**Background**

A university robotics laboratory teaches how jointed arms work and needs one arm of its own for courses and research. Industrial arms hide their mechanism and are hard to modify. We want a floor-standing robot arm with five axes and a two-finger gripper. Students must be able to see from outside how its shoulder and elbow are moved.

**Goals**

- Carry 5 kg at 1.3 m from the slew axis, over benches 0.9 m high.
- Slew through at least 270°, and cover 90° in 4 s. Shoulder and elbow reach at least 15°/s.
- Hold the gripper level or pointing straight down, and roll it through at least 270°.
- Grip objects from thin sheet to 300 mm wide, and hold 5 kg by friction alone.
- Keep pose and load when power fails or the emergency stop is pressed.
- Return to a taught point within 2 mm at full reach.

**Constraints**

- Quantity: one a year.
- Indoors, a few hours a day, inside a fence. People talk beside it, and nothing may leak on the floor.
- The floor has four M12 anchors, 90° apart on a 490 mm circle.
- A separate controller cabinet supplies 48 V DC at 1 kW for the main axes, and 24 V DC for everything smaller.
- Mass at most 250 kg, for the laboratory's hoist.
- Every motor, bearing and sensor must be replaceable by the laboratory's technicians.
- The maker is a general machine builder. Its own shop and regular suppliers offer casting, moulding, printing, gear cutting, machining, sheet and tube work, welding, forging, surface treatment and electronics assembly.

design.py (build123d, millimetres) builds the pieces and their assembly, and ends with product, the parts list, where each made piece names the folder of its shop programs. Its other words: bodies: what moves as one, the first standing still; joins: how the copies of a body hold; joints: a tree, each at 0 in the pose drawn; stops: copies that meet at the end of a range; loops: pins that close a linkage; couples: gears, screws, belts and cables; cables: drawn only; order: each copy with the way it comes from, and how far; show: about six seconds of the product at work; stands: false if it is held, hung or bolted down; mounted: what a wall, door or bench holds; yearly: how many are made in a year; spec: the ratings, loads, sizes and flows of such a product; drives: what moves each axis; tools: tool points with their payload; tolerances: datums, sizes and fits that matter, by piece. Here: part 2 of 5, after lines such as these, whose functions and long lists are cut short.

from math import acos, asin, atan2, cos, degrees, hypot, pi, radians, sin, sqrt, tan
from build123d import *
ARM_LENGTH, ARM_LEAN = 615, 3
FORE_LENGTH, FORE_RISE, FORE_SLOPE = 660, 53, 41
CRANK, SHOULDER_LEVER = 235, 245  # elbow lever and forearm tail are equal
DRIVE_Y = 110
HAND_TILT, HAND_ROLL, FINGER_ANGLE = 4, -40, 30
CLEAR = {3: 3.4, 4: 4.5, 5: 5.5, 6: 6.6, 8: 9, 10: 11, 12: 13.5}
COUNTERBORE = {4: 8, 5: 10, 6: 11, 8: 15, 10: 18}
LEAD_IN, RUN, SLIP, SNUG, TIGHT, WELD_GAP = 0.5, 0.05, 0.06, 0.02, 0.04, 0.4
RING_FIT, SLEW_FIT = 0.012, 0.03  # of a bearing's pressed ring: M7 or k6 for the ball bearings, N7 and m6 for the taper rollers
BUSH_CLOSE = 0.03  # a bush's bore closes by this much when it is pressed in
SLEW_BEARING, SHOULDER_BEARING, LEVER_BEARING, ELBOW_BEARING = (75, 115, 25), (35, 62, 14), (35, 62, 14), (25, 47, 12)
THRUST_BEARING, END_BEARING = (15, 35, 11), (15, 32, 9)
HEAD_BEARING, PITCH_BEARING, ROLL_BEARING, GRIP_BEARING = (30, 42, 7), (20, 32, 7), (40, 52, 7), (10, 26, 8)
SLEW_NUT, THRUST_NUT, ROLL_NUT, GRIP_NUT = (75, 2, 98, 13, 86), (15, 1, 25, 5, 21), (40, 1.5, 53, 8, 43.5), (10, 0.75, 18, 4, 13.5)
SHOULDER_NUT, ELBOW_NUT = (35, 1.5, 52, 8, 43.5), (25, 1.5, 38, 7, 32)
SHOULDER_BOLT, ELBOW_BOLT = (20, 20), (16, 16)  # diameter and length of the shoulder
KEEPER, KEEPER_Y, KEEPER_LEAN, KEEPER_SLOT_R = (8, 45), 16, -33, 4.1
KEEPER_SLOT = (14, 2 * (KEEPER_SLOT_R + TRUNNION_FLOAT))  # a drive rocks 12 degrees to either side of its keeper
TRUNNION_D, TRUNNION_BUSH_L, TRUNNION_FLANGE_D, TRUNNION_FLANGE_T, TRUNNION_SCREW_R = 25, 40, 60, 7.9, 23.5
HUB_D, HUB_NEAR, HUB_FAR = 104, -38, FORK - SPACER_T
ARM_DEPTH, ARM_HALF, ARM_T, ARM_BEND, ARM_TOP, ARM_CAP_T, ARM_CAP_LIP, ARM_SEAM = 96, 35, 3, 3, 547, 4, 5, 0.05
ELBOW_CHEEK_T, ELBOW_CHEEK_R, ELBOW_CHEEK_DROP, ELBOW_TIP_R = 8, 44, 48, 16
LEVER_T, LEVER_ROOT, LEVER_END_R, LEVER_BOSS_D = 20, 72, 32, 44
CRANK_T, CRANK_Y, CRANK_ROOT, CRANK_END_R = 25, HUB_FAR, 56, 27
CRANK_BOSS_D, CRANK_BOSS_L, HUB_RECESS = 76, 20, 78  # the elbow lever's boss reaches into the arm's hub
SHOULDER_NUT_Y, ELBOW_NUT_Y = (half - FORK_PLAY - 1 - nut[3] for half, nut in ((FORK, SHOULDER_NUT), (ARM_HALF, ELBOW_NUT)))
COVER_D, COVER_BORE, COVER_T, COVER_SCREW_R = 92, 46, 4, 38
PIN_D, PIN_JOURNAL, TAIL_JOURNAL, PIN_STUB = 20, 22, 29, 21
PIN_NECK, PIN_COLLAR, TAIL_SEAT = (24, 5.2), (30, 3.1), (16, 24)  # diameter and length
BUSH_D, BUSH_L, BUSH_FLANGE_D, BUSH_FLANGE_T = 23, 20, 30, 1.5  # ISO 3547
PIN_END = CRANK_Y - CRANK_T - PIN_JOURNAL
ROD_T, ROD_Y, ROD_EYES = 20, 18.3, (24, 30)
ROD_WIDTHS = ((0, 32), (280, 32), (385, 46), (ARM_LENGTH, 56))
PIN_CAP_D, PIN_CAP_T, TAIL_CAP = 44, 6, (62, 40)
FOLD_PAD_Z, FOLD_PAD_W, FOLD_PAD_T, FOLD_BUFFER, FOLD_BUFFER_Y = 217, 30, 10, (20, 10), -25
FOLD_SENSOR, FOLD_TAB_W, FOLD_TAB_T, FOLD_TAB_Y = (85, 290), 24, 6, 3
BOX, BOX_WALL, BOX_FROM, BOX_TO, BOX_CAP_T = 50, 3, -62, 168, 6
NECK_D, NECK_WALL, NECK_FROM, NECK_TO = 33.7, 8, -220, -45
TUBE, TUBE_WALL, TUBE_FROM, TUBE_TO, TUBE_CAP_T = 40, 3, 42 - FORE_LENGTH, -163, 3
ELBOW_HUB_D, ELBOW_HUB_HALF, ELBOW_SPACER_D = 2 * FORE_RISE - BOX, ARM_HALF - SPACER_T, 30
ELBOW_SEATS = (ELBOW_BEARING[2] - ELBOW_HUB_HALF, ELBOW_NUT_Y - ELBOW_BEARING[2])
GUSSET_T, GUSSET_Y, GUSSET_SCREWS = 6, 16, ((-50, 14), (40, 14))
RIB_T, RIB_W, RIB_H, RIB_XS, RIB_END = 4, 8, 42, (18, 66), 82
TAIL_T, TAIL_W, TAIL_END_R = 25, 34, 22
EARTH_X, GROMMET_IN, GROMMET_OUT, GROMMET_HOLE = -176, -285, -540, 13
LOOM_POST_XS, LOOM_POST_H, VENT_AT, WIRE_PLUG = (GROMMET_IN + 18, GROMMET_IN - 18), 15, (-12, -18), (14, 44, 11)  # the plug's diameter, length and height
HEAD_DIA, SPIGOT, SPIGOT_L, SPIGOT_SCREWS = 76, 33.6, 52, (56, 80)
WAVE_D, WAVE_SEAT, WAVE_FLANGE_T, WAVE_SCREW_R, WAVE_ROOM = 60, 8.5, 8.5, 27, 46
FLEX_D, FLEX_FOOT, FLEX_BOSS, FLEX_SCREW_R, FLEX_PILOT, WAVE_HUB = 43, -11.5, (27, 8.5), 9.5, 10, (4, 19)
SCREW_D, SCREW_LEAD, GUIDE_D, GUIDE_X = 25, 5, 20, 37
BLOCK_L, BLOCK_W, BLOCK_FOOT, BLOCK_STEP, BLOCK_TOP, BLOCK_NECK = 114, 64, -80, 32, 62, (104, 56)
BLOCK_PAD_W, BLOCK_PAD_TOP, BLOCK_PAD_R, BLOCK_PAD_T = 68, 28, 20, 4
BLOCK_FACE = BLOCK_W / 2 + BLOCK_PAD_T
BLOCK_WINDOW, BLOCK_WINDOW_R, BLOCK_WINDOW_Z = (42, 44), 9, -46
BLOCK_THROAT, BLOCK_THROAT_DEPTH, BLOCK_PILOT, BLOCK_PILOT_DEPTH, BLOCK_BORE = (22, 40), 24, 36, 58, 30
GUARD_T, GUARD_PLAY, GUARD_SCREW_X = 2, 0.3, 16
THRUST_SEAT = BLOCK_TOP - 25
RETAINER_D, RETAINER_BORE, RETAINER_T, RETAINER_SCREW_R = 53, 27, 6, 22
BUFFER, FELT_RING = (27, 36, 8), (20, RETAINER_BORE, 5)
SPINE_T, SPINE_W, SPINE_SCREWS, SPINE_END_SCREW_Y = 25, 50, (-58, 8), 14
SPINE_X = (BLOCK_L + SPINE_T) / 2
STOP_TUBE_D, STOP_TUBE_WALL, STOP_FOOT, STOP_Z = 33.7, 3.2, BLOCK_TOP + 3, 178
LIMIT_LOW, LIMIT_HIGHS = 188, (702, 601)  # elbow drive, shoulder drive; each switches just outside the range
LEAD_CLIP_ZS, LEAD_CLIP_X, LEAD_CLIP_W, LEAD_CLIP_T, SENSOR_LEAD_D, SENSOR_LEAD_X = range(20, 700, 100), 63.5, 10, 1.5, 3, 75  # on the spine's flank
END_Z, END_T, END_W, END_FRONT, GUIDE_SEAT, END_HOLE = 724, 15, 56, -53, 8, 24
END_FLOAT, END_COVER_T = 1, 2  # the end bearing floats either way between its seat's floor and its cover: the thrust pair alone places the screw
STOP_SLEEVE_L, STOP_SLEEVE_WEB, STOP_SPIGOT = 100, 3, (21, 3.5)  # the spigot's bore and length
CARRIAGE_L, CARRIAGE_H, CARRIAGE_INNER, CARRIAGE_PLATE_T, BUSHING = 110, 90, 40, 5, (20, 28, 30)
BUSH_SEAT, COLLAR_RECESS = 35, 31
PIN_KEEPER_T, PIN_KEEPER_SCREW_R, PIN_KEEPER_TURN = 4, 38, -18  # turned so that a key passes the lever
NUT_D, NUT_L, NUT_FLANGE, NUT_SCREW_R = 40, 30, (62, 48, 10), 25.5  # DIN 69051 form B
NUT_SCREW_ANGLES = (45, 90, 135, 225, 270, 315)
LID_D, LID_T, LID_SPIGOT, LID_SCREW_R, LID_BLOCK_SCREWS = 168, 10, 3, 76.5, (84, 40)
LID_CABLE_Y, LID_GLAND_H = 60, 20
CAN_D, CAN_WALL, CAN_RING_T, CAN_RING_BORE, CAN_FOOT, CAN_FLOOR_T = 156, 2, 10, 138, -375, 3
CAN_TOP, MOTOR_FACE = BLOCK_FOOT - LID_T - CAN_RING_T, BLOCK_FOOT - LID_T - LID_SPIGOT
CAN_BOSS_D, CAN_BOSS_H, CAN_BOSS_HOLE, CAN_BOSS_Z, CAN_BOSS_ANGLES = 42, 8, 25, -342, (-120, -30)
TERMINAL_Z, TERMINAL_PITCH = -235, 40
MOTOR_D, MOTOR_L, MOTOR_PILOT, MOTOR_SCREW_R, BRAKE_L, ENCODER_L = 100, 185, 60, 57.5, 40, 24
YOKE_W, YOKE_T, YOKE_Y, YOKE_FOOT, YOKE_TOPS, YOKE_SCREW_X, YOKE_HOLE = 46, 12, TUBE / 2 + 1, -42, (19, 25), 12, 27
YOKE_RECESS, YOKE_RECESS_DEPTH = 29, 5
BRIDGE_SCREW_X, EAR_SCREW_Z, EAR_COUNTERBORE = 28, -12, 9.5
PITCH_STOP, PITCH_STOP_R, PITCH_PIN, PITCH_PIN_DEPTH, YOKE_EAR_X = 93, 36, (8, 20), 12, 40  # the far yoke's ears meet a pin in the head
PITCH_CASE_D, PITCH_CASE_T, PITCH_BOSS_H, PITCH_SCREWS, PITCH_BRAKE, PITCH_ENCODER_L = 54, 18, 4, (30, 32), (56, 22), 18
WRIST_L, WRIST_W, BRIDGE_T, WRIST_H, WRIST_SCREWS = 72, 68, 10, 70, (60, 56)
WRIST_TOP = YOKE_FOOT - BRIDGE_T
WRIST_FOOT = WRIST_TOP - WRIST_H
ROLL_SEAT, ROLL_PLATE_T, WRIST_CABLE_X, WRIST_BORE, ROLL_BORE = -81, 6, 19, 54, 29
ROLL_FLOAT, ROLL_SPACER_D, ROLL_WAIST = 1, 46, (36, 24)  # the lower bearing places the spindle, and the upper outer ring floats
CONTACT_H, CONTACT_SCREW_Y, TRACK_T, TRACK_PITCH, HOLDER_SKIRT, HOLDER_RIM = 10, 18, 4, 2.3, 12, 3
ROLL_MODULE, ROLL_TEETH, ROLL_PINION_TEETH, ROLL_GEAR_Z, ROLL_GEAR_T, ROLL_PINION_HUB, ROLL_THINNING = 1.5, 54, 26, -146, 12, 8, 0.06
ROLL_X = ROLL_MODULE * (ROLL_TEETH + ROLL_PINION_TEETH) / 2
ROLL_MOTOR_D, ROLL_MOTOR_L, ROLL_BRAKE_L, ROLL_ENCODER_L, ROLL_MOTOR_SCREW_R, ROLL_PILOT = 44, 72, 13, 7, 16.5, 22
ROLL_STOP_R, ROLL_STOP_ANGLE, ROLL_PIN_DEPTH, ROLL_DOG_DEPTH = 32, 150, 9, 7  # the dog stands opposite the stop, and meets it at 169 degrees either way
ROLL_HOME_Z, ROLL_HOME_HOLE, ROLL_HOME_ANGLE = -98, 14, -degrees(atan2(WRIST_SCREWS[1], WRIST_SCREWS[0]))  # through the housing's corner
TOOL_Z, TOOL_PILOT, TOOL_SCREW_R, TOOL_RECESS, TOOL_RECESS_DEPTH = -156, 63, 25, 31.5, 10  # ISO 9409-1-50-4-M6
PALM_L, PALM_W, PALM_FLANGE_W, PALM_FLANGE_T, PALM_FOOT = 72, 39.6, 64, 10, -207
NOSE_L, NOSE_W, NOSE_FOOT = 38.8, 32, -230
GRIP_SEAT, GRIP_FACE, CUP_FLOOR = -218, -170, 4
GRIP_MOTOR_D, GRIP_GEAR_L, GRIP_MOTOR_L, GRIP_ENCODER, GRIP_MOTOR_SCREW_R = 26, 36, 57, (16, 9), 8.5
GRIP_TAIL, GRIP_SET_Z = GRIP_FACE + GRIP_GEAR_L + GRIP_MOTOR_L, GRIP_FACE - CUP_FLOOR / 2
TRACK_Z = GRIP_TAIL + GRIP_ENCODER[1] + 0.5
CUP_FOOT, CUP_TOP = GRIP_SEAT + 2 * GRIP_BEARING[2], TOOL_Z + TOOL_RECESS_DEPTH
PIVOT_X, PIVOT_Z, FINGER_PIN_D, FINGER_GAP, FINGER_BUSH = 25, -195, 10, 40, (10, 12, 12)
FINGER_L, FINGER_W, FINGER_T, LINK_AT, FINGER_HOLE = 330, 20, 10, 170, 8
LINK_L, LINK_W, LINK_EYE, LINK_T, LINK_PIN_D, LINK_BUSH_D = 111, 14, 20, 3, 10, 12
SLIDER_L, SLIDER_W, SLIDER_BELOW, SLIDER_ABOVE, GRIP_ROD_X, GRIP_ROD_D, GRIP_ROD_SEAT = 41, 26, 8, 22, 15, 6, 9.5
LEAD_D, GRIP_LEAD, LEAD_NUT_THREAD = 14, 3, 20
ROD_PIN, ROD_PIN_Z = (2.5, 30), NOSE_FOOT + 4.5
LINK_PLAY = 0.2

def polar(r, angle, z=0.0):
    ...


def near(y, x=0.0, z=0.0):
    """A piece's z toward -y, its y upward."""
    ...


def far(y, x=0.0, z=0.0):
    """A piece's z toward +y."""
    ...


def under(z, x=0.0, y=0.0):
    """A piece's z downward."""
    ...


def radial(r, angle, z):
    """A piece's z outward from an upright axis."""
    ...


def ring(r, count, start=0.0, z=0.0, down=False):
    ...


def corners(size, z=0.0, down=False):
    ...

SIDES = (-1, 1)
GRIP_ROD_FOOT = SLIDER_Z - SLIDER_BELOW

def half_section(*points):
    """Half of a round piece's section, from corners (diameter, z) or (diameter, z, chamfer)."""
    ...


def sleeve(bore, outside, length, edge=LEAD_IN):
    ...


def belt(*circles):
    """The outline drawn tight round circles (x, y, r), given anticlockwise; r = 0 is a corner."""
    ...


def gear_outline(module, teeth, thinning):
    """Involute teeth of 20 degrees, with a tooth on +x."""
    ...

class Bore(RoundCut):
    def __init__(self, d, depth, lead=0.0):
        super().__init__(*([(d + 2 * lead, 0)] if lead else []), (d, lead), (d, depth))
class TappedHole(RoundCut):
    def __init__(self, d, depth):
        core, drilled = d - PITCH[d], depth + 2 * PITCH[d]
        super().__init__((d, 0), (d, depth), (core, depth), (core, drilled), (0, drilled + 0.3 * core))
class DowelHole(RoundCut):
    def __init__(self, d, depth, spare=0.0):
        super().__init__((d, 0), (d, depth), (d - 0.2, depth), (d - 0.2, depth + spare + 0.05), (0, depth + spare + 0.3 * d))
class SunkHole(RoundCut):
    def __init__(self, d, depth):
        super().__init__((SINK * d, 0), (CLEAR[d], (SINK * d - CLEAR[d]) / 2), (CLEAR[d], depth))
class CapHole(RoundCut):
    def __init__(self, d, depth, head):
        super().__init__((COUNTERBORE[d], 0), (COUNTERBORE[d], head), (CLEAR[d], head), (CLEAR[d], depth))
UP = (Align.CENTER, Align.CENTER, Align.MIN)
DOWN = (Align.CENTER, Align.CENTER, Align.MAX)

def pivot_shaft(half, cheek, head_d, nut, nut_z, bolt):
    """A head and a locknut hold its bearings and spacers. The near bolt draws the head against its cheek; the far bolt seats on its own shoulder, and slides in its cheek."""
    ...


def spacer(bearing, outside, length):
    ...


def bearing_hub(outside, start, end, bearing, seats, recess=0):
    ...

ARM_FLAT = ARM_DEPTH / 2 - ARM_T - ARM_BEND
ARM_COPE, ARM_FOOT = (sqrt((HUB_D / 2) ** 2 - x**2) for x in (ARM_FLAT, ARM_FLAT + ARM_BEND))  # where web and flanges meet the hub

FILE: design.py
def make_arm_shell():
    """Half of the box: a shallow channel along y with its web on z = 0. The web is coped to the hub, and the bends slope down to flanges that stand on it, so that it is welded all round."""
    with BuildPart() as part:
        with BuildSketch(Plane.XZ.offset(-ARM_TOP)):
            with Locations((0, ARM_HALF)):
                RectangleRounded(ARM_DEPTH, 2 * ARM_HALF, ARM_BEND + ARM_T)
                RectangleRounded(ARM_DEPTH - 2 * ARM_T, 2 * (ARM_HALF - ARM_T), ARM_BEND, mode=Mode.SUBTRACT)
            Rectangle(ARM_DEPTH, ARM_HALF - ARM_SEAM, align=(Align.CENTER, Align.MIN), mode=Mode.INTERSECT)
        extrude(amount=ARM_TOP - ARM_FOOT)
        with BuildSketch():
            Circle(HUB_D / 2)
            Rectangle(2 * ARM_FLAT, HUB_D, mode=Mode.INTERSECT)
        extrude(amount=ARM_T, mode=Mode.SUBTRACT)
        for side in SIDES:
            for angle in (0, 30, 60, 90):
                outward = Vector(side * sin(radians(angle)), 0, -cos(radians(angle)))
                with BuildSketch(Plane((side * ARM_FLAT, 0, ARM_BEND + ARM_T), x_dir=outward, z_dir=outward.cross(Vector(0, 1, 0)))):
                    with Locations((ARM_BEND + ARM_T / 2, 0)):
                        Rectangle(ARM_T + 2, ARM_COPE + (ARM_FOOT - ARM_COPE) * angle / 90, align=(Align.CENTER, Align.MIN))
            loft(mode=Mode.SUBTRACT)
    return part.part


def make_arm_cap():
    """Its lip stands out over the arm's front."""
    with BuildPart() as part:
        with BuildSketch():
            with Locations((-ARM_CAP_LIP / 2, 0)):
                RectangleRounded(ARM_DEPTH + ARM_CAP_LIP, 2 * ARM_HALF, ARM_BEND + ARM_T)
            Circle(3, mode=Mode.SUBTRACT)  # vent for welding
        extrude(amount=ARM_CAP_T)
    return part.part


def make_fold_pad():
    """Bridges the arm's back from wall to wall, and carries the elbow's buffer."""
    with BuildPart() as part:
        with BuildSketch():
            RectangleRounded(FOLD_PAD_W, 2 * ARM_HALF, 3)
        extrude(amount=FOLD_PAD_T)
        with Locations((0, FOLD_BUFFER_Y, FOLD_PAD_T)):
            Bore(6, FOLD_PAD_T)
    return part.part


def make_fold_tab():
    """Stands on the arm's back, and holds the elbow's sensor beside the push rod."""
    with BuildPart() as part:
        with BuildSketch():
            Circle(FOLD_TAB_W / 2)
            Rectangle(FOLD_SENSOR[0] - ARM_DEPTH / 2, FOLD_TAB_W, align=(Align.MAX, Align.CENTER))
        extrude(amount=FOLD_TAB_T)
        with Locations((0, 0, FOLD_TAB_T)):
            Bore(8, FOLD_TAB_T)  # M8 x 1
    return part.part


def make_elbow_cheek():
    with BuildPart() as part:
        with BuildSketch():
            with Locations((0, -ELBOW_CHEEK_DROP)):
                Circle(ELBOW_CHEEK_R)
                Rectangle(2 * ELBOW_CHEEK_R, ELBOW_CHEEK_R, align=(Align.CENTER, Align.MIN), mode=Mode.SUBTRACT)
            add(belt((-ELBOW_CHEEK_R, -ELBOW_CHEEK_DROP, 0), (ELBOW_CHEEK_R, -ELBOW_CHEEK_DROP, 0), (ELBOW_CHEEK_R - 20, -30, 20), (0, 0, ELBOW_TIP_R)))
        extrude(amount=ELBOW_CHEEK_T)
        with Locations(Pos(0, 0, ELBOW_CHEEK_T), under(0)):
            Bore(ELBOW_BOLT[0], ELBOW_CHEEK_T / 2, LEAD_IN)
    return part.part


def make_shoulder_lever():
    with BuildPart() as part:
        with BuildSketch():
            add(belt((0, -LEVER_ROOT / 2, 0), (SHOULDER_LEVER, 0, LEVER_END_R), (0, LEVER_ROOT / 2, 0)))
            Circle(HUB_D / 2 + 0.1, mode=Mode.SUBTRACT)
            Rectangle(ARM_DEPTH / 2 + 0.1, LEVER_ROOT, align=Align.MIN, mode=Mode.SUBTRACT)  # butts on the arm's back
            with Locations((SHOULDER_LEVER, 0)):
                Circle((LEVER_BOSS_D + WELD_GAP) / 2, mode=Mode.SUBTRACT)
        extrude(amount=LEVER_T)
    return part.part


def make_lever_boss():
    length = CRANK_Y - PIN_END - 0.2
    with BuildPart() as part:
        revolve(half_section((PIN_D, 0, LEAD_IN), (LEVER_BOSS_D, 0, LEAD_IN), (LEVER_BOSS_D, length, LEAD_IN), (PIN_D, length)), Axis.Z)
    return part.part


def make_lever_pin():
    """From the cap's end: a journal, a seat that is pressed in on the bench, the pin keeper's neck, a collar, and the stub that the carriage rides on."""
    run, seat, neck = PIN_D - RUN, PIN_D + TIGHT, PIN_JOURNAL + CRANK_T
    collar = neck + PIN_NECK[1]
    stub = collar + PIN_COLLAR[1]
    with BuildPart() as part:
        revolve(half_section((0, 0), (run, 0, 1), (run, PIN_JOURNAL - 1), (seat, PIN_JOURNAL), (seat, neck), (PIN_NECK[0], neck), (PIN_NECK[0], collar), (PIN_COLLAR[0], collar),
                             (PIN_COLLAR[0], stub, 0.3), (run, stub), (run, stub + PIN_STUB, 1), (0, stub + PIN_STUB)), Axis.Z)
        with Locations(under(0)):
            TappedHole(8, 14)
    return part.part


def make_tail_pin():
    """Slides by hand through the push rod into the tail, and a cap and screw draw its shoulder tight. The rod's eye floats on it, which takes up the welded forearm's errors."""
    run, seat, end = PIN_D - RUN, TAIL_SEAT[0] - SNUG, TAIL_JOURNAL + TAIL_SEAT[1]
    with BuildPart() as part:
        revolve(half_section((0, 0), (run, 0, 1), (run, TAIL_JOURNAL, 0.3), (seat, TAIL_JOURNAL), (seat, end, 1), (0, end)), Axis.Z)
        with Locations(under(0), Pos(0, 0, end)):
            TappedHole(8, 14)
    return part.part


def make_pin_cap():
    with BuildPart() as part:
        revolve(half_section((CLEAR[8], 0), (PIN_CAP_D, 0, LEAD_IN), (PIN_CAP_D, PIN_CAP_T, 1.5), (CLEAR[8], PIN_CAP_T)), Axis.Z)
    return part.part


def make_tail_cap():
    with BuildPart() as part:
        with BuildSketch():
            SlotOverall(*TAIL_CAP)
            Circle(CLEAR[8] / 2, mode=Mode.SUBTRACT)
        extrude(amount=PIN_CAP_T)
    return part.part


def make_elbow_lever():
    _, seat, width = LEVER_BEARING
    with BuildPart() as part:
        with BuildSketch() as plan:
            add(belt((0, -CRANK_ROOT / 2, 0), (CRANK, 0, CRANK_END_R), (0, CRANK_ROOT / 2, 0)))
            Circle(HUB_D / 2)
            fillet([v for v in plan.vertices() if 0 < v.X < HUB_D / 2], 15)
        extrude(amount=CRANK_T)
        Cylinder(CRANK_BOSS_D / 2, CRANK_BOSS_L, align=DOWN)
        with Locations((0, 0, CRANK_T)):
            Bore(seat - 6, CRANK_T + CRANK_BOSS_L)
        with Locations(Pos(0, 0, CRANK_T), under(-CRANK_BOSS_L)):
            Bore(seat - RING_FIT, width, LEAD_IN)
        with Locations((CRANK, 0, CRANK_T)):
            Bore(PIN_D, CRANK_T, LEAD_IN)
        with Locations(ring(COVER_SCREW_R, 6, 0, CRANK_T)):
            TappedHole(4, 10)
    return part.part


def make_lever_cover():
    with BuildPart() as part:
        revolve(sleeve(COVER_BORE, COVER_D, COVER_T, 0), Axis.Z)
        with Locations(ring(COVER_SCREW_R, 6, 0, COVER_T)):
            SunkHole(4, COVER_T)
    return part.part


def make_push_rod():
    with BuildPart() as part:
        with BuildSketch():
            Polygon(*[(w / 2, y) for y, w in ROD_WIDTHS], *[(-w / 2, y) for y, w in reversed(ROD_WIDTHS)], align=None)
            for y, r in zip((0, ARM_LENGTH), ROD_EYES):
                with Locations((0, y)):
                    Circle(r)
        extrude(amount=ROD_T)
        with Locations((0, 0, ROD_T), (0, ARM_LENGTH, ROD_T)):
            Bore(BUSH_D, ROD_T, LEAD_IN)
    return part.part


# ---- Forearm
def square_tube(size, wall, start, end):
    with BuildSketch(Plane.YZ.offset(start)) as section:
        RectangleRounded(size, size, wall + 0.5)
        RectangleRounded(size - 2 * wall, size - 2 * wall, 0.5, mode=Mode.SUBTRACT)
    return section.sketch, end - start


def make_forearm_box():
    section, length = square_tube(BOX, BOX_WALL, BOX_FROM, BOX_TO)
    with BuildPart() as part:
        extrude(section, length)
    return part.part


def box_cap(size, wall, thickness, hole):
    with BuildPart() as part:
        with BuildSketch():
            RectangleRounded(size, size, wall + 0.5)
            if hole:
                Circle(hole / 2, mode=Mode.SUBTRACT)
        extrude(amount=thickness)
    return part.part


def make_front_cap():
    return box_cap(BOX, BOX_WALL, BOX_CAP_T, NECK_D + WELD_GAP)


def make_rear_cap():
    """Its hole vents the box for welding, and is then shut by a screw."""
    with BuildPart() as part:
        add(box_cap(BOX, BOX_WALL, BOX_CAP_T, 0))
        with Locations((*VENT_AT, BOX_CAP_T)):
            Bore(6, BOX_CAP_T)
    return part.part


def make_tube_cap():
    """Shuts the square tube's corners, so that the neck is welded all round."""
    return box_cap(TUBE, TUBE_WALL, TUBE_CAP_T, NECK_D + WELD_GAP)


def make_forearm_neck():
    with BuildPart() as part:
        with BuildSketch(Plane.YZ.offset(NECK_FROM)):
            Circle(NECK_D / 2)
            Circle(NECK_D / 2 - NECK_WALL, mode=Mode.SUBTRACT)
        extrude(amount=NECK_TO - NECK_FROM)
        with Locations(near(-NECK_D / 2, EARTH_X)):
            Bore(8, NECK_D / 2)
    return part.part


def make_forearm_tube():
    section, length = square_tube(TUBE, TUBE_WALL, TUBE_FROM, TUBE_TO)
    with BuildPart() as part:
        extrude(section, length)
        with Locations([far(TUBE / 2, x - FORE_LENGTH) for x in SPIGOT_SCREWS]):
            Bore(CLEAR[8], TUBE / 2)
        with Locations(near(-TUBE / 2, EARTH_X)):
            Bore(CLEAR[8], TUBE / 2)
        with Locations(Pos(GROMMET_IN, 0, TUBE / 2), under(-TUBE / 2, GROMMET_OUT)):
            Bore(GROMMET_HOLE, TUBE / 2)
        with Locations([(x, 0, TUBE / 2) for x in LOOM_POST_XS]):
            Bore(5, TUBE / 2)
    return part.part


def make_elbow_hub():
    return bearing_hub(ELBOW_HUB_D, -ELBOW_HUB_HALF, ELBOW_HUB_HALF, ELBOW_BEARING, ELBOW_SEATS)


def make_elbow_pin():
    return pivot_shaft(ARM_HALF, ELBOW_CHEEK_T, ELBOW_SPACER_D + 1, ELBOW_NUT, ELBOW_NUT_Y, ELBOW_BOLT)


def make_elbow_spacer():
    return spacer(ELBOW_BEARING, ELBOW_SPACER_D, ELBOW_SEATS[1] - ELBOW_SEATS[0])


def make_elbow_gusset():
    """Rings the hub and ties it to the box."""
    top = ELBOW_HUB_D / 2
    with BuildPart() as part:
        with BuildSketch():
            add(belt((BOX_FROM + 9, 12, 8), (0, 0, top + 6), (75, top, 0), (0, 2 * top, 0), (BOX_FROM + 1, top, 0)))
            with Locations((0, top)):
                Rectangle(200, 2 * top, align=(Align.CENTER, Align.MIN), mode=Mode.SUBTRACT)
            Circle(top + WELD_GAP / 2, mode=Mode.SUBTRACT)
            with Locations((0, top)):
                Rectangle(26, 8, mode=Mode.SUBTRACT)
        extrude(amount=GUSSET_T)
        with Locations([(x, y, GUSSET_T) for x, y in GUSSET_SCREWS]):
            Bore(6, GUSSET_T)
    return part.part


def make_box_rib():
    """Two ribs on a ledge, which stiffen the box's side over the gusset."""
    with BuildPart() as part:
        with BuildSketch() as plan:
            with Locations((RIB_XS[0] - RIB_W / 2, -RIB_H / 2)):
                Rectangle(RIB_END - RIB_XS[0] + RIB_W / 2, RIB_W, align=Align.MIN)
            with Locations([(x, 0) for x in RIB_XS]):
                Rectangle(RIB_W, RIB_H)
            fillet(plan.vertices(), 2)
        extrude(amount=RIB_T)
    return part.part


def make_tail():
    """Runs from the middle of the rear cap to the push rod's pin, at FORE_SLOPE to the box."""
    foot = BOX_TO + BOX_CAP_T - CRANK
    middle, half = -foot * tan(radians(FORE_SLOPE)), TAIL_W / 2 / cos(radians(FORE_SLOPE))
    with BuildPart() as part:
        extrude(belt((foot, middle - half, 0), (0, 0, TAIL_END_R), (foot, middle + half, 0)), TAIL_T, dir=(0, 0, 1))
        with Locations((0, 0, TAIL_T)):
            Bore(TAIL_SEAT[0], TAIL_T, LEAD_IN)
    return part.part


def make_wrist_head():
    """z runs toward the near side, where its bearing sits; the strain wave gear goes in from the far side."""
    shoulder, half, (_, seat, width) = TUBE_FROM + FORE_LENGTH, TUBE / 2, HEAD_BEARING
    with BuildPart() as part:
        with BuildSketch() as plan:
            Circle(HEAD_DIA / 2)
            Rectangle(shoulder, TUBE, align=(Align.MIN, Align.CENTER))
            fillet([v for v in plan.vertices() if 0 < v.X < HEAD_DIA / 2], 5.5)
        extrude(amount=half, both=True)
        with BuildSketch(Plane.YZ.offset(shoulder)):  # spigot in the tube
            RectangleRounded(SPIGOT, SPIGOT, TUBE_WALL)
        extrude(amount=SPIGOT_L)
        with Locations(under(-half)):
            Bore(WAVE_D, half - WAVE_SEAT, LEAD_IN)
            Bore(WAVE_ROOM, TUBE - width - 2)
            Bore(seat - 4, TUBE)
        with Locations((0, 0, half)):
            Bore(seat - RING_FIT, width, LEAD_IN)
        with Locations(ring(WAVE_SCREW_R, 12, 15, -WAVE_SEAT, True)):
            TappedHole(3, 9)
        with Locations(under(-half, PITCH_STOP_R)):
            DowelHole(PITCH_PIN[0], PITCH_PIN_DEPTH)
        with Locations([under(-SPIGOT / 2, x) for x in SPIGOT_SCREWS]):
            TappedHole(8, 22)
    return part.part


# ---- Linear drives
def make_lower_block():
    """Tapped for the spine at both ends, so that one piece serves the near and the far drive."""
    with BuildPart() as part:
        with BuildSketch(Plane.XY.offset(BLOCK_FOOT)):
            RectangleRounded(BLOCK_L, BLOCK_W, 7)
        extrude(amount=BLOCK_STEP - BLOCK_FOOT)
        with BuildSketch(Plane.XY.offset(BLOCK_STEP)):
            SlotOverall(*BLOCK_NECK)
        extrude(amount=BLOCK_TOP - BLOCK_STEP)
        with BuildSketch(Plane.XZ.offset(BLOCK_W / 2)) as pad:
            with Locations((0, BLOCK_FOOT)):
                Rectangle(BLOCK_PAD_W, BLOCK_PAD_TOP - BLOCK_FOOT, align=(Align.CENTER, Align.MIN))
            fillet(pad.vertices().group_by(Axis.Y)[-1], BLOCK_PAD_R)
        extrude(amount=BLOCK_PAD_T)
        for size, depth in ((BLOCK_WINDOW, GUARD_T), (BLOCK_THROAT, BLOCK_THROAT_DEPTH)):  # the guard's seat, and the way to the coupling's screws
            with BuildSketch(Plane.XZ.offset(BLOCK_FACE)):
                with Locations((0, BLOCK_WINDOW_Z)):
                    RectangleRounded(*size, BLOCK_WINDOW_R)
            extrude(amount=-depth, mode=Mode.SUBTRACT)
        with Locations([near(GUARD_T - BLOCK_FACE, s * GUARD_SCREW_X, BLOCK_WINDOW_Z) for s in SIDES]):
            TappedHole(3, 8)
        with Locations((0, 0, BLOCK_TOP)):
            Bore(THRUST_BEARING[1], BLOCK_TOP - THRUST_SEAT, LEAD_IN)
            Bore(BLOCK_BORE, BLOCK_TOP - BLOCK_WINDOW_Z)
        with Locations(under(BLOCK_FOOT)):
            Bore(BLOCK_PILOT, BLOCK_PILOT_DEPTH, LEAD_IN)
        with Locations([(s * GUIDE_X, 0, BLOCK_TOP) for s in SIDES]):
            Bore(GUIDE_D, BLOCK_TOP - THRUST_SEAT, LEAD_IN)
        with Locations([(s * GUIDE_X, 0, THRUST_SEAT) for s in SIDES]):
            TappedHole(10, 16)
        with Locations(ring(RETAINER_SCREW_R, 4, 45, BLOCK_TOP)):
            TappedHole(4, 12)
        with Locations(corners(LID_BLOCK_SCREWS, BLOCK_FOOT, True)):
            TappedHole(6, 14)
        with Locations([radial(BLOCK_L / 2, a, z) for a in (0, 180) for z in SPINE_SCREWS]):
            TappedHole(8, 17)
        with Locations(far(BLOCK_W / 2)):
            Bore(TRUNNION_D, 6, LEAD_IN)
            with Locations(ring(TRUNNION_SCREW_R, 4, 45)):
                TappedHole(5, 12)
    return part.part


def make_coupling_guard():
    """Lies flush in the block's window; the coupling is seen through its middle hole."""
    with BuildPart() as part:
        with BuildSketch():
            RectangleRounded(*(side - 2 * GUARD_PLAY for side in BLOCK_WINDOW), BLOCK_WINDOW_R)
            Circle(4, mode=Mode.SUBTRACT)
        extrude(amount=GUARD_T)
        with Locations([(s * GUARD_SCREW_X, 0, GUARD_T) for s in SIDES]):
            SunkHole(3, GUARD_T)
    return part.part


def make_trunnion():
    """z runs from the block's face into the bracket's boss; the keeper screw passes through the slot."""
    run, face = TRUNNION_D - RUN, DRIVE_Y - BLOCK_W / 2
    with BuildPart() as part:
        revolve(half_section((0, -5), (run, -5, LEAD_IN), (run, 0), (TRUNNION_FLANGE_D, 0, LEAD_IN), (TRUNNION_FLANGE_D, TRUNNION_FLANGE_T, LEAD_IN), (run, TRUNNION_FLANGE_T),
                             (run, face - 4, 1), (0, face - 4)), Axis.Z)
        with BuildSketch(Plane.XZ):
            with Locations((0, face - KEEPER_Y)):
                RectangleRounded(*KEEPER_SLOT, KEEPER_SLOT_R)
        extrude(amount=TRUNNION_D, both=True, mode=Mode.SUBTRACT)
        with Locations(ring(TRUNNION_SCREW_R, 4, 45, TRUNNION_FLANGE_T)):
            CapHole(5, TRUNNION_FLANGE_T, 5.2)
    return part.part


def make_retainer():
    spigot, pilot, socket = BLOCK_TOP - THRUST_SEAT - 2 * THRUST_BEARING[2], THRUST_BEARING[1] - SLIP, STOP_TUBE_D + 0.2
    with BuildPart() as part:
        revolve(half_section((RETAINER_BORE, -spigot, 0.3), (pilot, -spigot, LEAD_IN), (pilot, 0), (RETAINER_D, 0), (RETAINER_D, RETAINER_T, LEAD_IN), (socket, RETAINER_T, 0.3),
                             (socket, STOP_FOOT - BLOCK_TOP), (RETAINER_BORE, STOP_FOOT - BLOCK_TOP)), Axis.Z)
        with Locations(ring(RETAINER_SCREW_R, 4, 45, RETAINER_T)):
            Bore(CLEAR[4], RETAINER_T)
    return part.part


def make_stop_tube():
    """Stands round the screw and carries the lower buffer, so that the stop doesn't tilt the carriage."""
    with BuildPart() as part:
        revolve(sleeve(STOP_TUBE_D - 2 * STOP_TUBE_WALL, STOP_TUBE_D, STOP_Z - STOP_FOOT, 0), Axis.Z)
    return part.part


def make_stop_sleeve():
    """Hangs by its spigot in the shoulder drive's end plate and carries the upper buffer, which the nut then meets before the arm reaches the cross bar."""
    (bore, outside, _), (throat, spigot), pilot = BUFFER, STOP_SPIGOT, END_HOLE - 0.2
    with BuildPart() as part:
        revolve(half_section((throat, -spigot, 0.3), (pilot, -spigot, LEAD_IN), (pilot, 0), (outside, 0, LEAD_IN), (outside, STOP_SLEEVE_L, LEAD_IN), (bore, STOP_SLEEVE_L, LEAD_IN),
                             (bore, STOP_SLEEVE_WEB), (throat, STOP_SLEEVE_WEB)), Axis.Z)
    return part.part


def make_guide_rod():
    """Ground to length in pairs and screwed at both ends, so that the rods hold the end plate square, and tie it to the block when its buffer is struck."""
    length = END_Z + GUIDE_SEAT - THRUST_SEAT
    with BuildPart() as part:
        Cylinder(GUIDE_D / 2, length, align=UP)
        chamfer(part.edges().filter_by(GeomType.CIRCLE), LEAD_IN)
        with Locations(under(0)):
            TappedHole(10, 15)
        with Locations((0, 0, length)):
            TappedHole(8, 16)
    return part.part


def make_spine():
    """Tapped for either drive's upper sensor, so that one piece serves both."""
    with BuildPart() as part:
        with Locations((0, 0, BLOCK_FOOT)):
            Box(SPINE_T, SPINE_W, END_Z - BLOCK_FOOT, align=UP)
        with Locations([radial(SPINE_T / 2, 0, z) for z in SPINE_SCREWS]):
            Bore(CLEAR[8], SPINE_T)
        with Locations([radial(SPINE_T / 2, 0, z) for z in (LIMIT_LOW, *LIMIT_HIGHS)]):
            Bore(8, SPINE_T)  # M8 x 1 for the limit sensors
        with Locations([(0, s * SPINE_END_SCREW_Y, END_Z) for s in SIDES]):
            TappedHole(6, 18)
        with Locations([far(SPINE_W / 2, LEAD_CLIP_X - SPINE_X, z) for z in LEAD_CLIP_ZS]):  # for the sensor leads' clips
            TappedHole(4, 10)
    return part.part


def make_end_plate():
    """The rods' seats open toward z = 0. The bearing floats in a seat that opens upward, so that the buffer stands on solid plate."""
    back = SPINE_X + SPINE_T / 2 - 3
    with BuildPart() as part:
        extrude(belt((END_FRONT + END_W / 2, 0, END_W / 2), (back, 3 - END_W / 2, 3), (back, END_W / 2 - 3, 3)), END_T, dir=(0, 0, 1))
        with Locations((0, 0, END_T)):
            Bore(END_BEARING[1], END_BEARING[2] + 2 * END_FLOAT, LEAD_IN)
            Bore(END_HOLE, END_T)
        with Locations([under(0, s * GUIDE_X) for s in SIDES]):
            Bore(GUIDE_D, GUIDE_SEAT, LEAD_IN)
            Bore(CLEAR[8], END_T)
        with Locations([(SPINE_X, s * SPINE_END_SCREW_Y, END_T) for s in SIDES]):
            Bore(CLEAR[6], END_T)
    return part.part


def make_end_cover():
    """Lies under the guide rods' screws, and keeps dust out of the end bearing's seat."""
    with BuildPart() as part:
        with BuildSketch():
            add(belt((-GUIDE_X, 0, 10), (0, 0, END_BEARING[1] / 2 + 5), (GUIDE_X, 0, 10), (0, 0, END_BEARING[1] / 2 + 5)))
            with GridLocations(2 * GUIDE_X, 0, 2, 1):
                Circle(CLEAR[8] / 2, mode=Mode.SUBTRACT)
        extrude(amount=END_COVER_T, dir=(0, 0, 1))
    return part.part


PIN_KEEPER = far(CARRIAGE_INNER) * Rot(0, 0, PIN_KEEPER_TURN)


def carriage_outline():
    r = BLOCK_W / 2
    x = CARRIAGE_L / 2 - r
    return belt((-x, 0, r), (x, 0, r), (x, CARRIAGE_INNER - 16, 16), (-x, CARRIAGE_INNER - 16, 16))


def make_carriage():
    top = CARRIAGE_H / 2
    with BuildPart() as part:
        extrude(carriage_outline(), top, dir=(0, 0, 1), both=True)
        with Locations((0, 0, top)):
            Bore(NUT_D + 0.1, NUT_L + 1, LEAD_IN)
            Bore(SCREW_D + 2, CARRIAGE_H)
        with Locations([place for s in SIDES for place in (Pos(s * GUIDE_X, 0, top), under(-top, s * GUIDE_X))]):
            Bore(BUSHING[1] - BUSH_CLOSE, BUSHING[2], LEAD_IN)
            Bore(GUIDE_D + 2, top)
        with Locations([polar(NUT_SCREW_R, a, top) for a in NUT_SCREW_ANGLES]):
            TappedHole(6, 12)
        with Locations(far(CARRIAGE_INNER)):
            Bore(COLLAR_RECESS, CARRIAGE_INNER - BUSH_SEAT, LEAD_IN)
        with Locations(far(BUSH_SEAT)):
            Bore(BUSH_D, BUSH_L + 0.5, LEAD_IN)
        with Locations([PIN_KEEPER * hole for hole in ring(PIN_KEEPER_SCREW_R, 2, 90)]):
            TappedHole(4, 9.5)
    return part.part


def make_carriage_plate():
    """The bare plate under the ball nut's flange; it shuts the upper ball bushings in."""
    with BuildPart() as part:
        with BuildSketch():
            add(carriage_outline())
            Circle(NUT_D / 2 + 0.25, mode=Mode.SUBTRACT)
            with GridLocations(2 * GUIDE_X, 0, 2, 1):
                Circle(GUIDE_D / 2 + 1, mode=Mode.SUBTRACT)
            with Locations([polar(NUT_SCREW_R, a) for a in NUT_SCREW_ANGLES]):
                Circle(CLEAR[6] / 2, mode=Mode.SUBTRACT)
        extrude(amount=CARRIAGE_PLATE_T, dir=(0, 0, 1))
    return part.part


def make_pin_keeper():
    """Slides into the lever pin's neck and is screwed to the carriage, which then can't leave the pin."""
    slot = PIN_NECK[0] + 1
    with BuildPart() as part:
        with BuildSketch():
            add(belt((0, -PIN_KEEPER_SCREW_R, 8), (6, 0, 15), (0, PIN_KEEPER_SCREW_R, 8)))
            Circle(slot / 2, mode=Mode.SUBTRACT)
            Rectangle(slot, slot, align=(Align.MAX, Align.CENTER), mode=Mode.SUBTRACT)
        extrude(amount=PIN_KEEPER_T)
        with Locations(ring(PIN_KEEPER_SCREW_R, 2, 90, PIN_KEEPER_T)):
            SunkHole(4, PIN_KEEPER_T)
    return part.part

def make_can_lid():
    foot = -LID_T - LID_SPIGOT
    with BuildPart() as part:
        revolve(half_section((MOTOR_PILOT, foot, LEAD_IN), (CAN_RING_BORE - 0.5, foot, 1), (CAN_RING_BORE - 0.5, -LID_T), (LID_D, -LID_T, LEAD_IN), (LID_D, 0, 1.5), (BLOCK_PILOT - SLIP, 0),
                             (BLOCK_PILOT - SLIP, LID_SPIGOT, LEAD_IN), (24, LID_SPIGOT, LEAD_IN), (24, -LID_T + 1), (MOTOR_PILOT, -LID_T + 1)), Axis.Z)
        with Locations(corners(LID_BLOCK_SCREWS, foot, True)):
            SunkHole(6, -foot)
        with Locations(ring(MOTOR_SCREW_R, 4, 45), ring(LID_SCREW_R, 4, 45)):
            Bore(CLEAR[6], -foot)
        with Locations((0, LID_CABLE_Y)):  # M12 x 1.5 for the sensor leads' gland
            Bore(12, -foot)
    return part.part


def make_can_ring():
    with BuildPart() as part:
        revolve(sleeve(CAN_RING_BORE, LID_D, CAN_RING_T, 0), Axis.Z)
        with Locations(ring(LID_SCREW_R, 4, 45, CAN_RING_T)):
            Bore(6, CAN_RING_T)
    return part.part


CAN_TUBE_Z = CAN_FOOT + CAN_FLOOR_T


def make_can_tube():
    with BuildPart() as part:
        revolve(sleeve(CAN_D - 2 * CAN_WALL, CAN_D, CAN_TOP - CAN_TUBE_Z, 0), Axis.Z)
        with Locations([radial(CAN_D / 2, a, CAN_BOSS_Z - CAN_TUBE_Z) for a in CAN_BOSS_ANGLES]):
            Bore(CAN_BOSS_HOLE, 8)
        with Locations([radial(CAN_D / 2, CAN_BOSS_ANGLES[0], TERMINAL_Z - CAN_TUBE_Z + s * TERMINAL_PITCH / 2) for s in SIDES]):
            Bore(CLEAR[5], 8)
    return part.part


def make_can_floor():
    with BuildPart() as part:
        Cylinder(CAN_D / 2, CAN_FLOOR_T, align=UP)
    return part.part


def make_can_boss():
    with BuildPart() as part:  # M20 x 1.5 inside
        revolve(half_section((20, -4), (CAN_BOSS_HOLE - 0.2, -4, LEAD_IN), (CAN_BOSS_HOLE - 0.2, 0), (CAN_BOSS_D, 0), (CAN_BOSS_D, CAN_BOSS_H, 1), (20, CAN_BOSS_H)), Axis.Z)
    return part.part


# ---- Wrist
YOKE_FOOT_HOLES = [near(YOKE_FOOT, s * YOKE_SCREW_X, YOKE_T / 2) for s in SIDES]


def make_near_yoke():
    """Its boss, under z = 0, runs in the head's bearing and is bolted to the flexspline."""
    journal, reach = HEAD_BEARING[0], YOKE_Y + FLEX_FOOT
    with BuildPart() as part:
        with BuildSketch() as plan:
            with Locations((0, YOKE_FOOT)):
                Rectangle(YOKE_W, YOKE_TOPS[0] - YOKE_FOOT, align=(Align.CENTER, Align.MIN))
            fillet(plan.vertices().group_by(Axis.Y)[-1], 7)
        extrude(amount=YOKE_T)
        Cylinder(journal / 2 + 1.5, YOKE_Y - TUBE / 2, align=DOWN)
        Cylinder(journal / 2, reach, align=DOWN)
        with Locations((0, 0, YOKE_T)):
            Bore(YOKE_RECESS, YOKE_RECESS_DEPTH)
            Bore(FLEX_PILOT, YOKE_T + reach)
        with Locations(ring(FLEX_SCREW_R, 6, 0, YOKE_T)):
            Bore(CLEAR[5], YOKE_T + reach)
        with Locations(YOKE_FOOT_HOLES):
            TappedHole(5, 12)
    return part.part


def make_far_yoke():
    """Its bearing seat opens toward z = 0, the wrist head's side. The upper edges of its ears are the pitch's stops, and two of the housing's screws pass down through them."""
    shelf = lambda x: -PITCH_PIN[0] / 2 / cos(radians(PITCH_STOP - 90)) - x * tan(radians(PITCH_STOP - 90))
    neck, ear = YOKE_W / 2, YOKE_EAR_X
    half = [(WRIST_L / 2, YOKE_FOOT), (ear, shelf(ear)), (neck, shelf(neck)), (neck, YOKE_TOPS[1])]
    with BuildPart() as part:
        with BuildSketch() as plan:
            Polygon(*half, *[(-x, y) for x, y in reversed(half)], align=None)
            fillet(plan.vertices().group_by(Axis.Y)[-1], 12)
            fillet([v for v in plan.vertices() if v.Y < 0 and abs(abs(v.X) - neck) < 0.01], 3.2)
        extrude(amount=YOKE_T)
        with Locations(under(0)):
            Bore(PITCH_BEARING[1] - RING_FIT, PITCH_BEARING[2], LEAD_IN)
            Bore(YOKE_HOLE, YOKE_T)
        with Locations(YOKE_FOOT_HOLES):
            TappedHole(5, 12)
        with Locations([far(0, s * BRIDGE_SCREW_X, YOKE_T / 2) for s in SIDES]):
            Bore(EAR_COUNTERBORE, -EAR_SCREW_Z)
            Bore(CLEAR[5], -YOKE_FOOT)
        with Locations(corners(PITCH_SCREWS, 0, True)):
            SunkHole(4, YOKE_T)
    return part.part


YOKE_SCREWS, BRIDGE_SCREWS = ((2 * x, 2 * YOKE_Y + YOKE_T) for x in (YOKE_SCREW_X, BRIDGE_SCREW_X))


def make_wrist_bridge():
    with BuildPart() as part:
        with BuildSketch():
            RectangleRounded(WRIST_L, WRIST_W, 6)
        extrude(amount=BRIDGE_T)
        with Locations(corners(YOKE_SCREWS, 0, True)):
            SunkHole(5, BRIDGE_T)
        with Locations(corners(BRIDGE_SCREWS, BRIDGE_T)):
            Bore(CLEAR[5], BRIDGE_T)
        with Locations((WRIST_CABLE_X, 0, BRIDGE_T)):  # the gripper motor's lead
            Bore(10, BRIDGE_T)
        with Locations(ring(CONTACT_SCREW_Y, 2, 90, BRIDGE_T)):
            Bore(3, BRIDGE_T)
    return part.part


WRIST_CORNER = hypot(*WRIST_SCREWS) / 2 + 6


def make_wrist_housing():
    """The contact block's bore and the upper bearing's seat are bored in one set-up."""
    _, seat, width = ROLL_BEARING
    with BuildPart() as part:
        with BuildSketch():
            RectangleRounded(WRIST_L, WRIST_W, 6)
        extrude(amount=WRIST_H)
        with Locations((0, 0, WRIST_H)):
            Bore(WRIST_BORE, WRIST_TOP - ROLL_SEAT - width, LEAD_IN)
            Bore(seat, WRIST_TOP - ROLL_SEAT + ROLL_FLOAT)
            Bore(seat - 4, WRIST_H)
        with Locations(under(0)):
            Bore(seat - RING_FIT, width, LEAD_IN)
        with Locations(corners(BRIDGE_SCREWS, WRIST_H), corners(WRIST_SCREWS, 0, True)):
            TappedHole(5, 12)
        with Locations(Pos(polar(ROLL_STOP_R, ROLL_STOP_ANGLE)) * under(0)):
            DowelHole(6, ROLL_PIN_DEPTH)
        with Locations(radial(WRIST_CORNER, ROLL_HOME_ANGLE, ROLL_HOME_Z - WRIST_FOOT)):
            Bore(8, WRIST_CORNER)  # M8 x 1 for the home sensor
    return part.part


def make_roll_plate():
    x, y = WRIST_L / 2 - 6, WRIST_W / 2 - 6
    with BuildPart() as part:
        extrude(belt((-x, -y, 8), (x, -y, 8), (ROLL_X, 0, ROLL_MOTOR_D / 2 + 2), (x, y, 8), (-x, y, 8)), ROLL_PLATE_T, dir=(0, 0, 1))
        with Locations(under(0)):
            Bore(ROLL_BEARING[1] - 4, ROLL_PLATE_T)
        with Locations(under(0, ROLL_X)):
            Bore(ROLL_PILOT, ROLL_PLATE_T)
            with Locations(ring(ROLL_MOTOR_SCREW_R, 4, 45)):
                SunkHole(4, ROLL_PLATE_T)
        with Locations(corners(WRIST_SCREWS, 0, True)):
            SunkHole(5, ROLL_PLATE_T)
        with Locations(polar(ROLL_STOP_R, ROLL_STOP_ANGLE, ROLL_PLATE_T)):
            Bore(6.1, ROLL_PLATE_T)
    return part.part


ROLL_NUT_Z = ROLL_SEAT + ROLL_BEARING[2]
ROLL_SPINDLE_L = ROLL_NUT_Z + ROLL_NUT[3] + 1 - TOOL_Z


def make_roll_spindle():
    """Gear and raised tool flange in one; M40 x 1.5 above the relief. The bearings slide on by hand, and its waist keeps it out of the home sensor's reach."""
    journal, shoulder, top, gear = ROLL_BEARING[0], WRIST_FOOT - TOOL_Z, ROLL_SPINDLE_L, ROLL_GEAR_Z - TOOL_Z
    thread, waist = ROLL_NUT_Z - TOOL_Z, ROLL_WAIST[0]
    low, high = (ROLL_HOME_Z - TOOL_Z + s * ROLL_WAIST[1] / 2 for s in SIDES)
    with BuildPart() as part:
        extrude(Pos(0, 0, gear) * Rot(0, 0, -HAND_ROLL) * gear_outline(ROLL_MODULE, ROLL_TEETH, ROLL_THINNING), ROLL_GEAR_T, dir=(0, 0, 1))
        revolve(half_section((0, 0), (TOOL_PILOT - 0.02, 0, LEAD_IN), (TOOL_PILOT - 0.02, gear), (ROLL_NUT[4], gear), (ROLL_NUT[4], shoulder), (journal, shoulder),
                             (journal, low), (waist, low), (waist, high), (journal, high), (journal, thread - 2),
                             (journal - 2.2, thread - 2), (journal - 2.2, thread + 1), (journal, thread + 1), (journal, top, 1), (0, top)), Axis.Z)
        with Locations(under(0)):
            Bore(TOOL_RECESS, TOOL_RECESS_DEPTH, LEAD_IN)
        with Locations(under(TOOL_RECESS_DEPTH)):
            Bore(ROLL_BORE, top, 0.3)
        with Locations(ring(TOOL_SCREW_R, 4, 0, 0, True)):
            TappedHole(6, 12)
        with Locations(Pos(polar(TOOL_SCREW_R, 45)) * under(0)):
            DowelHole(6, 6)
        with Locations(polar(ROLL_STOP_R, ROLL_STOP_ANGLE + 180, gear + ROLL_GEAR_T)):
            DowelHole(6, ROLL_DOG_DEPTH)
    return part.part


ROLL_SPACER_Z = WRIST_FOOT + ROLL_BEARING[2]


def make_roll_spacer():
    """Carries the nut's force from inner ring to inner ring. The home sensor finds its cross hole, by which a rod in the sensor's thread holds it while the nut is tightened."""
    bore, face, length = ROLL_BEARING[0] + 0.1, ROLL_NUT[4], ROLL_SEAT - ROLL_SPACER_Z
    with BuildPart() as part:
        revolve(half_section((bore, 0, 0.3), (face, 0), (ROLL_SPACER_D, 2), (ROLL_SPACER_D, length - 2), (face, length), (bore, length, 0.3)), Axis.Z)
        with Locations(radial(ROLL_SPACER_D / 2, 0, ROLL_HOME_Z - ROLL_SPACER_Z)):
            Bore(ROLL_HOME_HOLE, ROLL_SPACER_D / 2)
    return part.part


def make_roll_nut():
    """M40 x 1.5; it clamps both inner rings and their spacer, and a pin spanner turns it from above."""
    bore, _, outside, height, face = ROLL_NUT
    with BuildPart() as part:
        revolve(half_section((bore, 0), (face, 0), (face, 1), (outside, 1), (outside, height, LEAD_IN), (bore, height)), Axis.Z)
        with Locations(ring(outside / 2 - 3, 4, 45, height)):
            Bore(3, height)
    return part.part


def make_roll_pinion():
    with BuildPart() as part:
        extrude(Rot(0, 0, 180 / ROLL_PINION_TEETH) * gear_outline(ROLL_MODULE, ROLL_PINION_TEETH, ROLL_THINNING), ROLL_GEAR_T, dir=(0, 0, 1))
        Cylinder(11, ROLL_PINION_HUB, align=DOWN)
        Cylinder(5, 4 * ROLL_GEAR_T, mode=Mode.SUBTRACT)
        with Locations(radial(11, 0, -ROLL_PINION_HUB / 2)):
            Bore(5, 9)
    return part.part


# ---- Gripper
def make_palm():
    """Its nose, between the fingers, holds the screw's bearings and the two rods."""
    with BuildPart() as part:
        with BuildSketch(Plane.XY.offset(TOOL_Z)):
            RectangleRounded(PALM_L, PALM_FLANGE_W, 10)
        extrude(amount=-PALM_FLANGE_T)
        with BuildSketch(Plane.XY.offset(TOOL_Z)):
            RectangleRounded(PALM_L, PALM_W, 3)
        extrude(amount=PALM_FOOT - TOOL_Z)
        with BuildSketch(Plane.XY.offset(PALM_FOOT)):
            RectangleRounded(NOSE_L, NOSE_W, 3)
        extrude(amount=NOSE_FOOT - PALM_FOOT)
        with Locations((0, 0, TOOL_Z)):
            Bore(TOOL_RECESS, TOOL_Z - CUP_FOOT, LEAD_IN)
            Bore(GRIP_BEARING[1], TOOL_Z - GRIP_SEAT)
            Bore(LEAD_D + 2, TOOL_Z - NOSE_FOOT)
        with Locations(ring(TOOL_SCREW_R, 4, 0, TOOL_Z)):
            Bore(CLEAR[6], PALM_FLANGE_T)
        with Locations([under(PALM_FOOT, s * TOOL_SCREW_R) for s in SIDES]):
            Bore(COUNTERBORE[6], TOOL_Z - PALM_FLANGE_T - PALM_FOOT)
        with Locations(polar(TOOL_SCREW_R, 45, TOOL_Z)):
            DowelHole(6, 4)
        with Locations([under(NOSE_FOOT, s * GRIP_ROD_X) for s in SIDES]):
            DowelHole(GRIP_ROD_D, GRIP_ROD_SEAT, 0.5)
        with Locations([near(-NOSE_W / 2, s * GRIP_ROD_X, ROD_PIN_Z) for s in SIDES]):
            Bore(ROD_PIN[0], NOSE_W)
        with Locations([near(-PALM_W / 2, s * PIVOT_X, PIVOT_Z) for s in SIDES]):
            Bore(FINGER_BUSH[1], PALM_W)
        with Locations(near(-PALM_W / 2, 0, GRIP_SET_Z)):
            Bore(4, PALM_W / 4)
    return part.part


def make_motor_cup():
    """Carries the gripper motor on its floor, pilots the palm in the tool flange and holds the screw's bearings down."""
    top, face, room = CUP_TOP - CUP_FOOT, GRIP_FACE - CUP_FOOT, GRIP_MOTOR_D + 0.5
    with BuildPart() as part:
        revolve(half_section((24, 0, 0.3), (TOOL_RECESS - RUN, 0, LEAD_IN), (TOOL_RECESS - RUN, top, 0.3), (room, top, LEAD_IN), (room, face), (10, face), (10, face - CUP_FLOOR),
                             (24, face - CUP_FLOOR)), Axis.Z)
        with Locations(ring(GRIP_MOTOR_SCREW_R, 2, 0, face)):
            Bore(CLEAR[3], CUP_FLOOR)
    return part.part


def make_track_holder():
    """Bonded over the gripper motor's tail, with the track disc seated in its rim; it slides in the roll spindle's bore, which centres the disc."""
    seat, land, outside = GRIP_MOTOR_D + RUN, TRACK_Z - GRIP_TAIL, ROLL_BORE - RUN
    top = land + HOLDER_RIM
    with BuildPart() as part:
        revolve(half_section((seat, -HOLDER_SKIRT, 0.3), (outside, -HOLDER_SKIRT, 0.3), (outside, top, LEAD_IN), (seat, top, 0.3), (seat, land), (23, land), (23, 0), (seat, 0)), Axis.Z)
    return part.part


def make_grip_rod():
    """Slides into the palm's nose; a cross pin takes the slider's pull at the open stop."""
    with BuildPart() as part:
        Cylinder((GRIP_ROD_D - SNUG) / 2, NOSE_FOOT + GRIP_ROD_SEAT - GRIP_ROD_FOOT, align=UP)
        chamfer(part.edges().sort_by(Axis.Z)[-1], 0.3)
        with Locations(under(0)):
            TappedHole(4, 10)
        with Locations(near(-GRIP_ROD_D / 2, 0, ROD_PIN_Z - GRIP_ROD_FOOT)):
            Bore(ROD_PIN[0], GRIP_ROD_D)
    return part.part


def make_slider():
    """Each trunnion carries one link of either finger, so that their pulls cancel on both sides."""
    height = SLIDER_BELOW + SLIDER_ABOVE
    with BuildPart() as part:
        with BuildSketch(Plane.XY.offset(-SLIDER_BELOW)):
            RectangleRounded(SLIDER_L, SLIDER_W, 4)
        extrude(amount=height)
        Cylinder((LINK_PIN_D - SLIP) / 2, FINGER_GAP, rotation=(90, 0, 0))
        with Locations((0, 0, SLIDER_ABOVE)):
            Bore(LEAD_NUT_THREAD, 16)  # M20 x 1 for the lead nut
            Bore(LEAD_NUT_THREAD - 1, 18)
            Bore(LEAD_D + 0.6, height)
        with Locations([(s * GRIP_ROD_X, 0, SLIDER_ABOVE) for s in SIDES]):
            Bore(GRIP_ROD_D + 0.1, height)
        with Locations(near(-FINGER_GAP / 2), far(FINGER_GAP / 2)):
            TappedHole(5, 7.5)
    return part.part


def make_link_sleeve():
    """Pressed in a link's outer eye. Its flange faces outward on one finger and inward on the other, so that the two pairs of links nest."""
    seat, length = LINK_BUSH_D + TIGHT, (FINGER_GAP - SLIDER_W) / 2 - 2 * LINK_PLAY
    with BuildPart() as part:
        revolve(half_section((LINK_PIN_D, 0), (seat, 0, 0.2), (seat, LINK_T), (LINK_W, LINK_T), (LINK_W, length, 0.3), (LINK_PIN_D, length, 0.3)), Axis.Z)
    return part.part


def make_finger_link():
    with BuildPart() as part:
        with BuildSketch() as plan:
            Rectangle(LINK_L, LINK_W, align=(Align.MIN, Align.CENTER))
            with Locations((0, 0), (LINK_L, 0)):
                Circle(LINK_EYE / 2)
            fillet([v for v in plan.vertices() if abs(abs(v.Y) - LINK_W / 2) < 0.01], LINK_EYE)
        extrude(amount=LINK_T)
        for x, d in ((0, LINK_PIN_D), (LINK_L, LINK_BUSH_D)):
            with Locations((x, 0, LINK_T)):
                Bore(d, LINK_T)
    return part.part


def make_finger_bar():
    with BuildPart() as part:
        with BuildSketch():
            Circle(FINGER_W / 2)
            Rectangle(FINGER_W, FINGER_L, align=(Align.CENTER, Align.MAX))
        extrude(amount=FINGER_T)
        with Locations((0, 0, FINGER_T), (0, -LINK_AT, FINGER_T)):
            Bore(FINGER_HOLE, FINGER_T)
        with Locations(near(-FINGER_L, 0, FINGER_T / 2)):
            TappedHole(5, 12)
    return part.part


def spigot(z, way):
    """The end of a pin, from its shoulder at z; it stops short of the finger bar's outer face, so that its screw clamps the bar."""
    d, end = FINGER_HOLE - 0.02, z + way * (FINGER_T - 0.5)
    return [(d, z), (d, end, 0.3), (0, end)][::way]


def make_finger_pin():
    """A stub on each bar: between a finger's two stubs a key passes to the tool screw."""
    d, length = FINGER_PIN_D - RUN, FINGER_BUSH[2]
    with BuildPart() as part:
        revolve(half_section((0, -length), (d, -length, LEAD_IN), (d, 0), *spigot(0, 1)), Axis.Z)
        with Locations((0, 0, FINGER_T - 0.5)):
            TappedHole(5, 13)
    return part.part
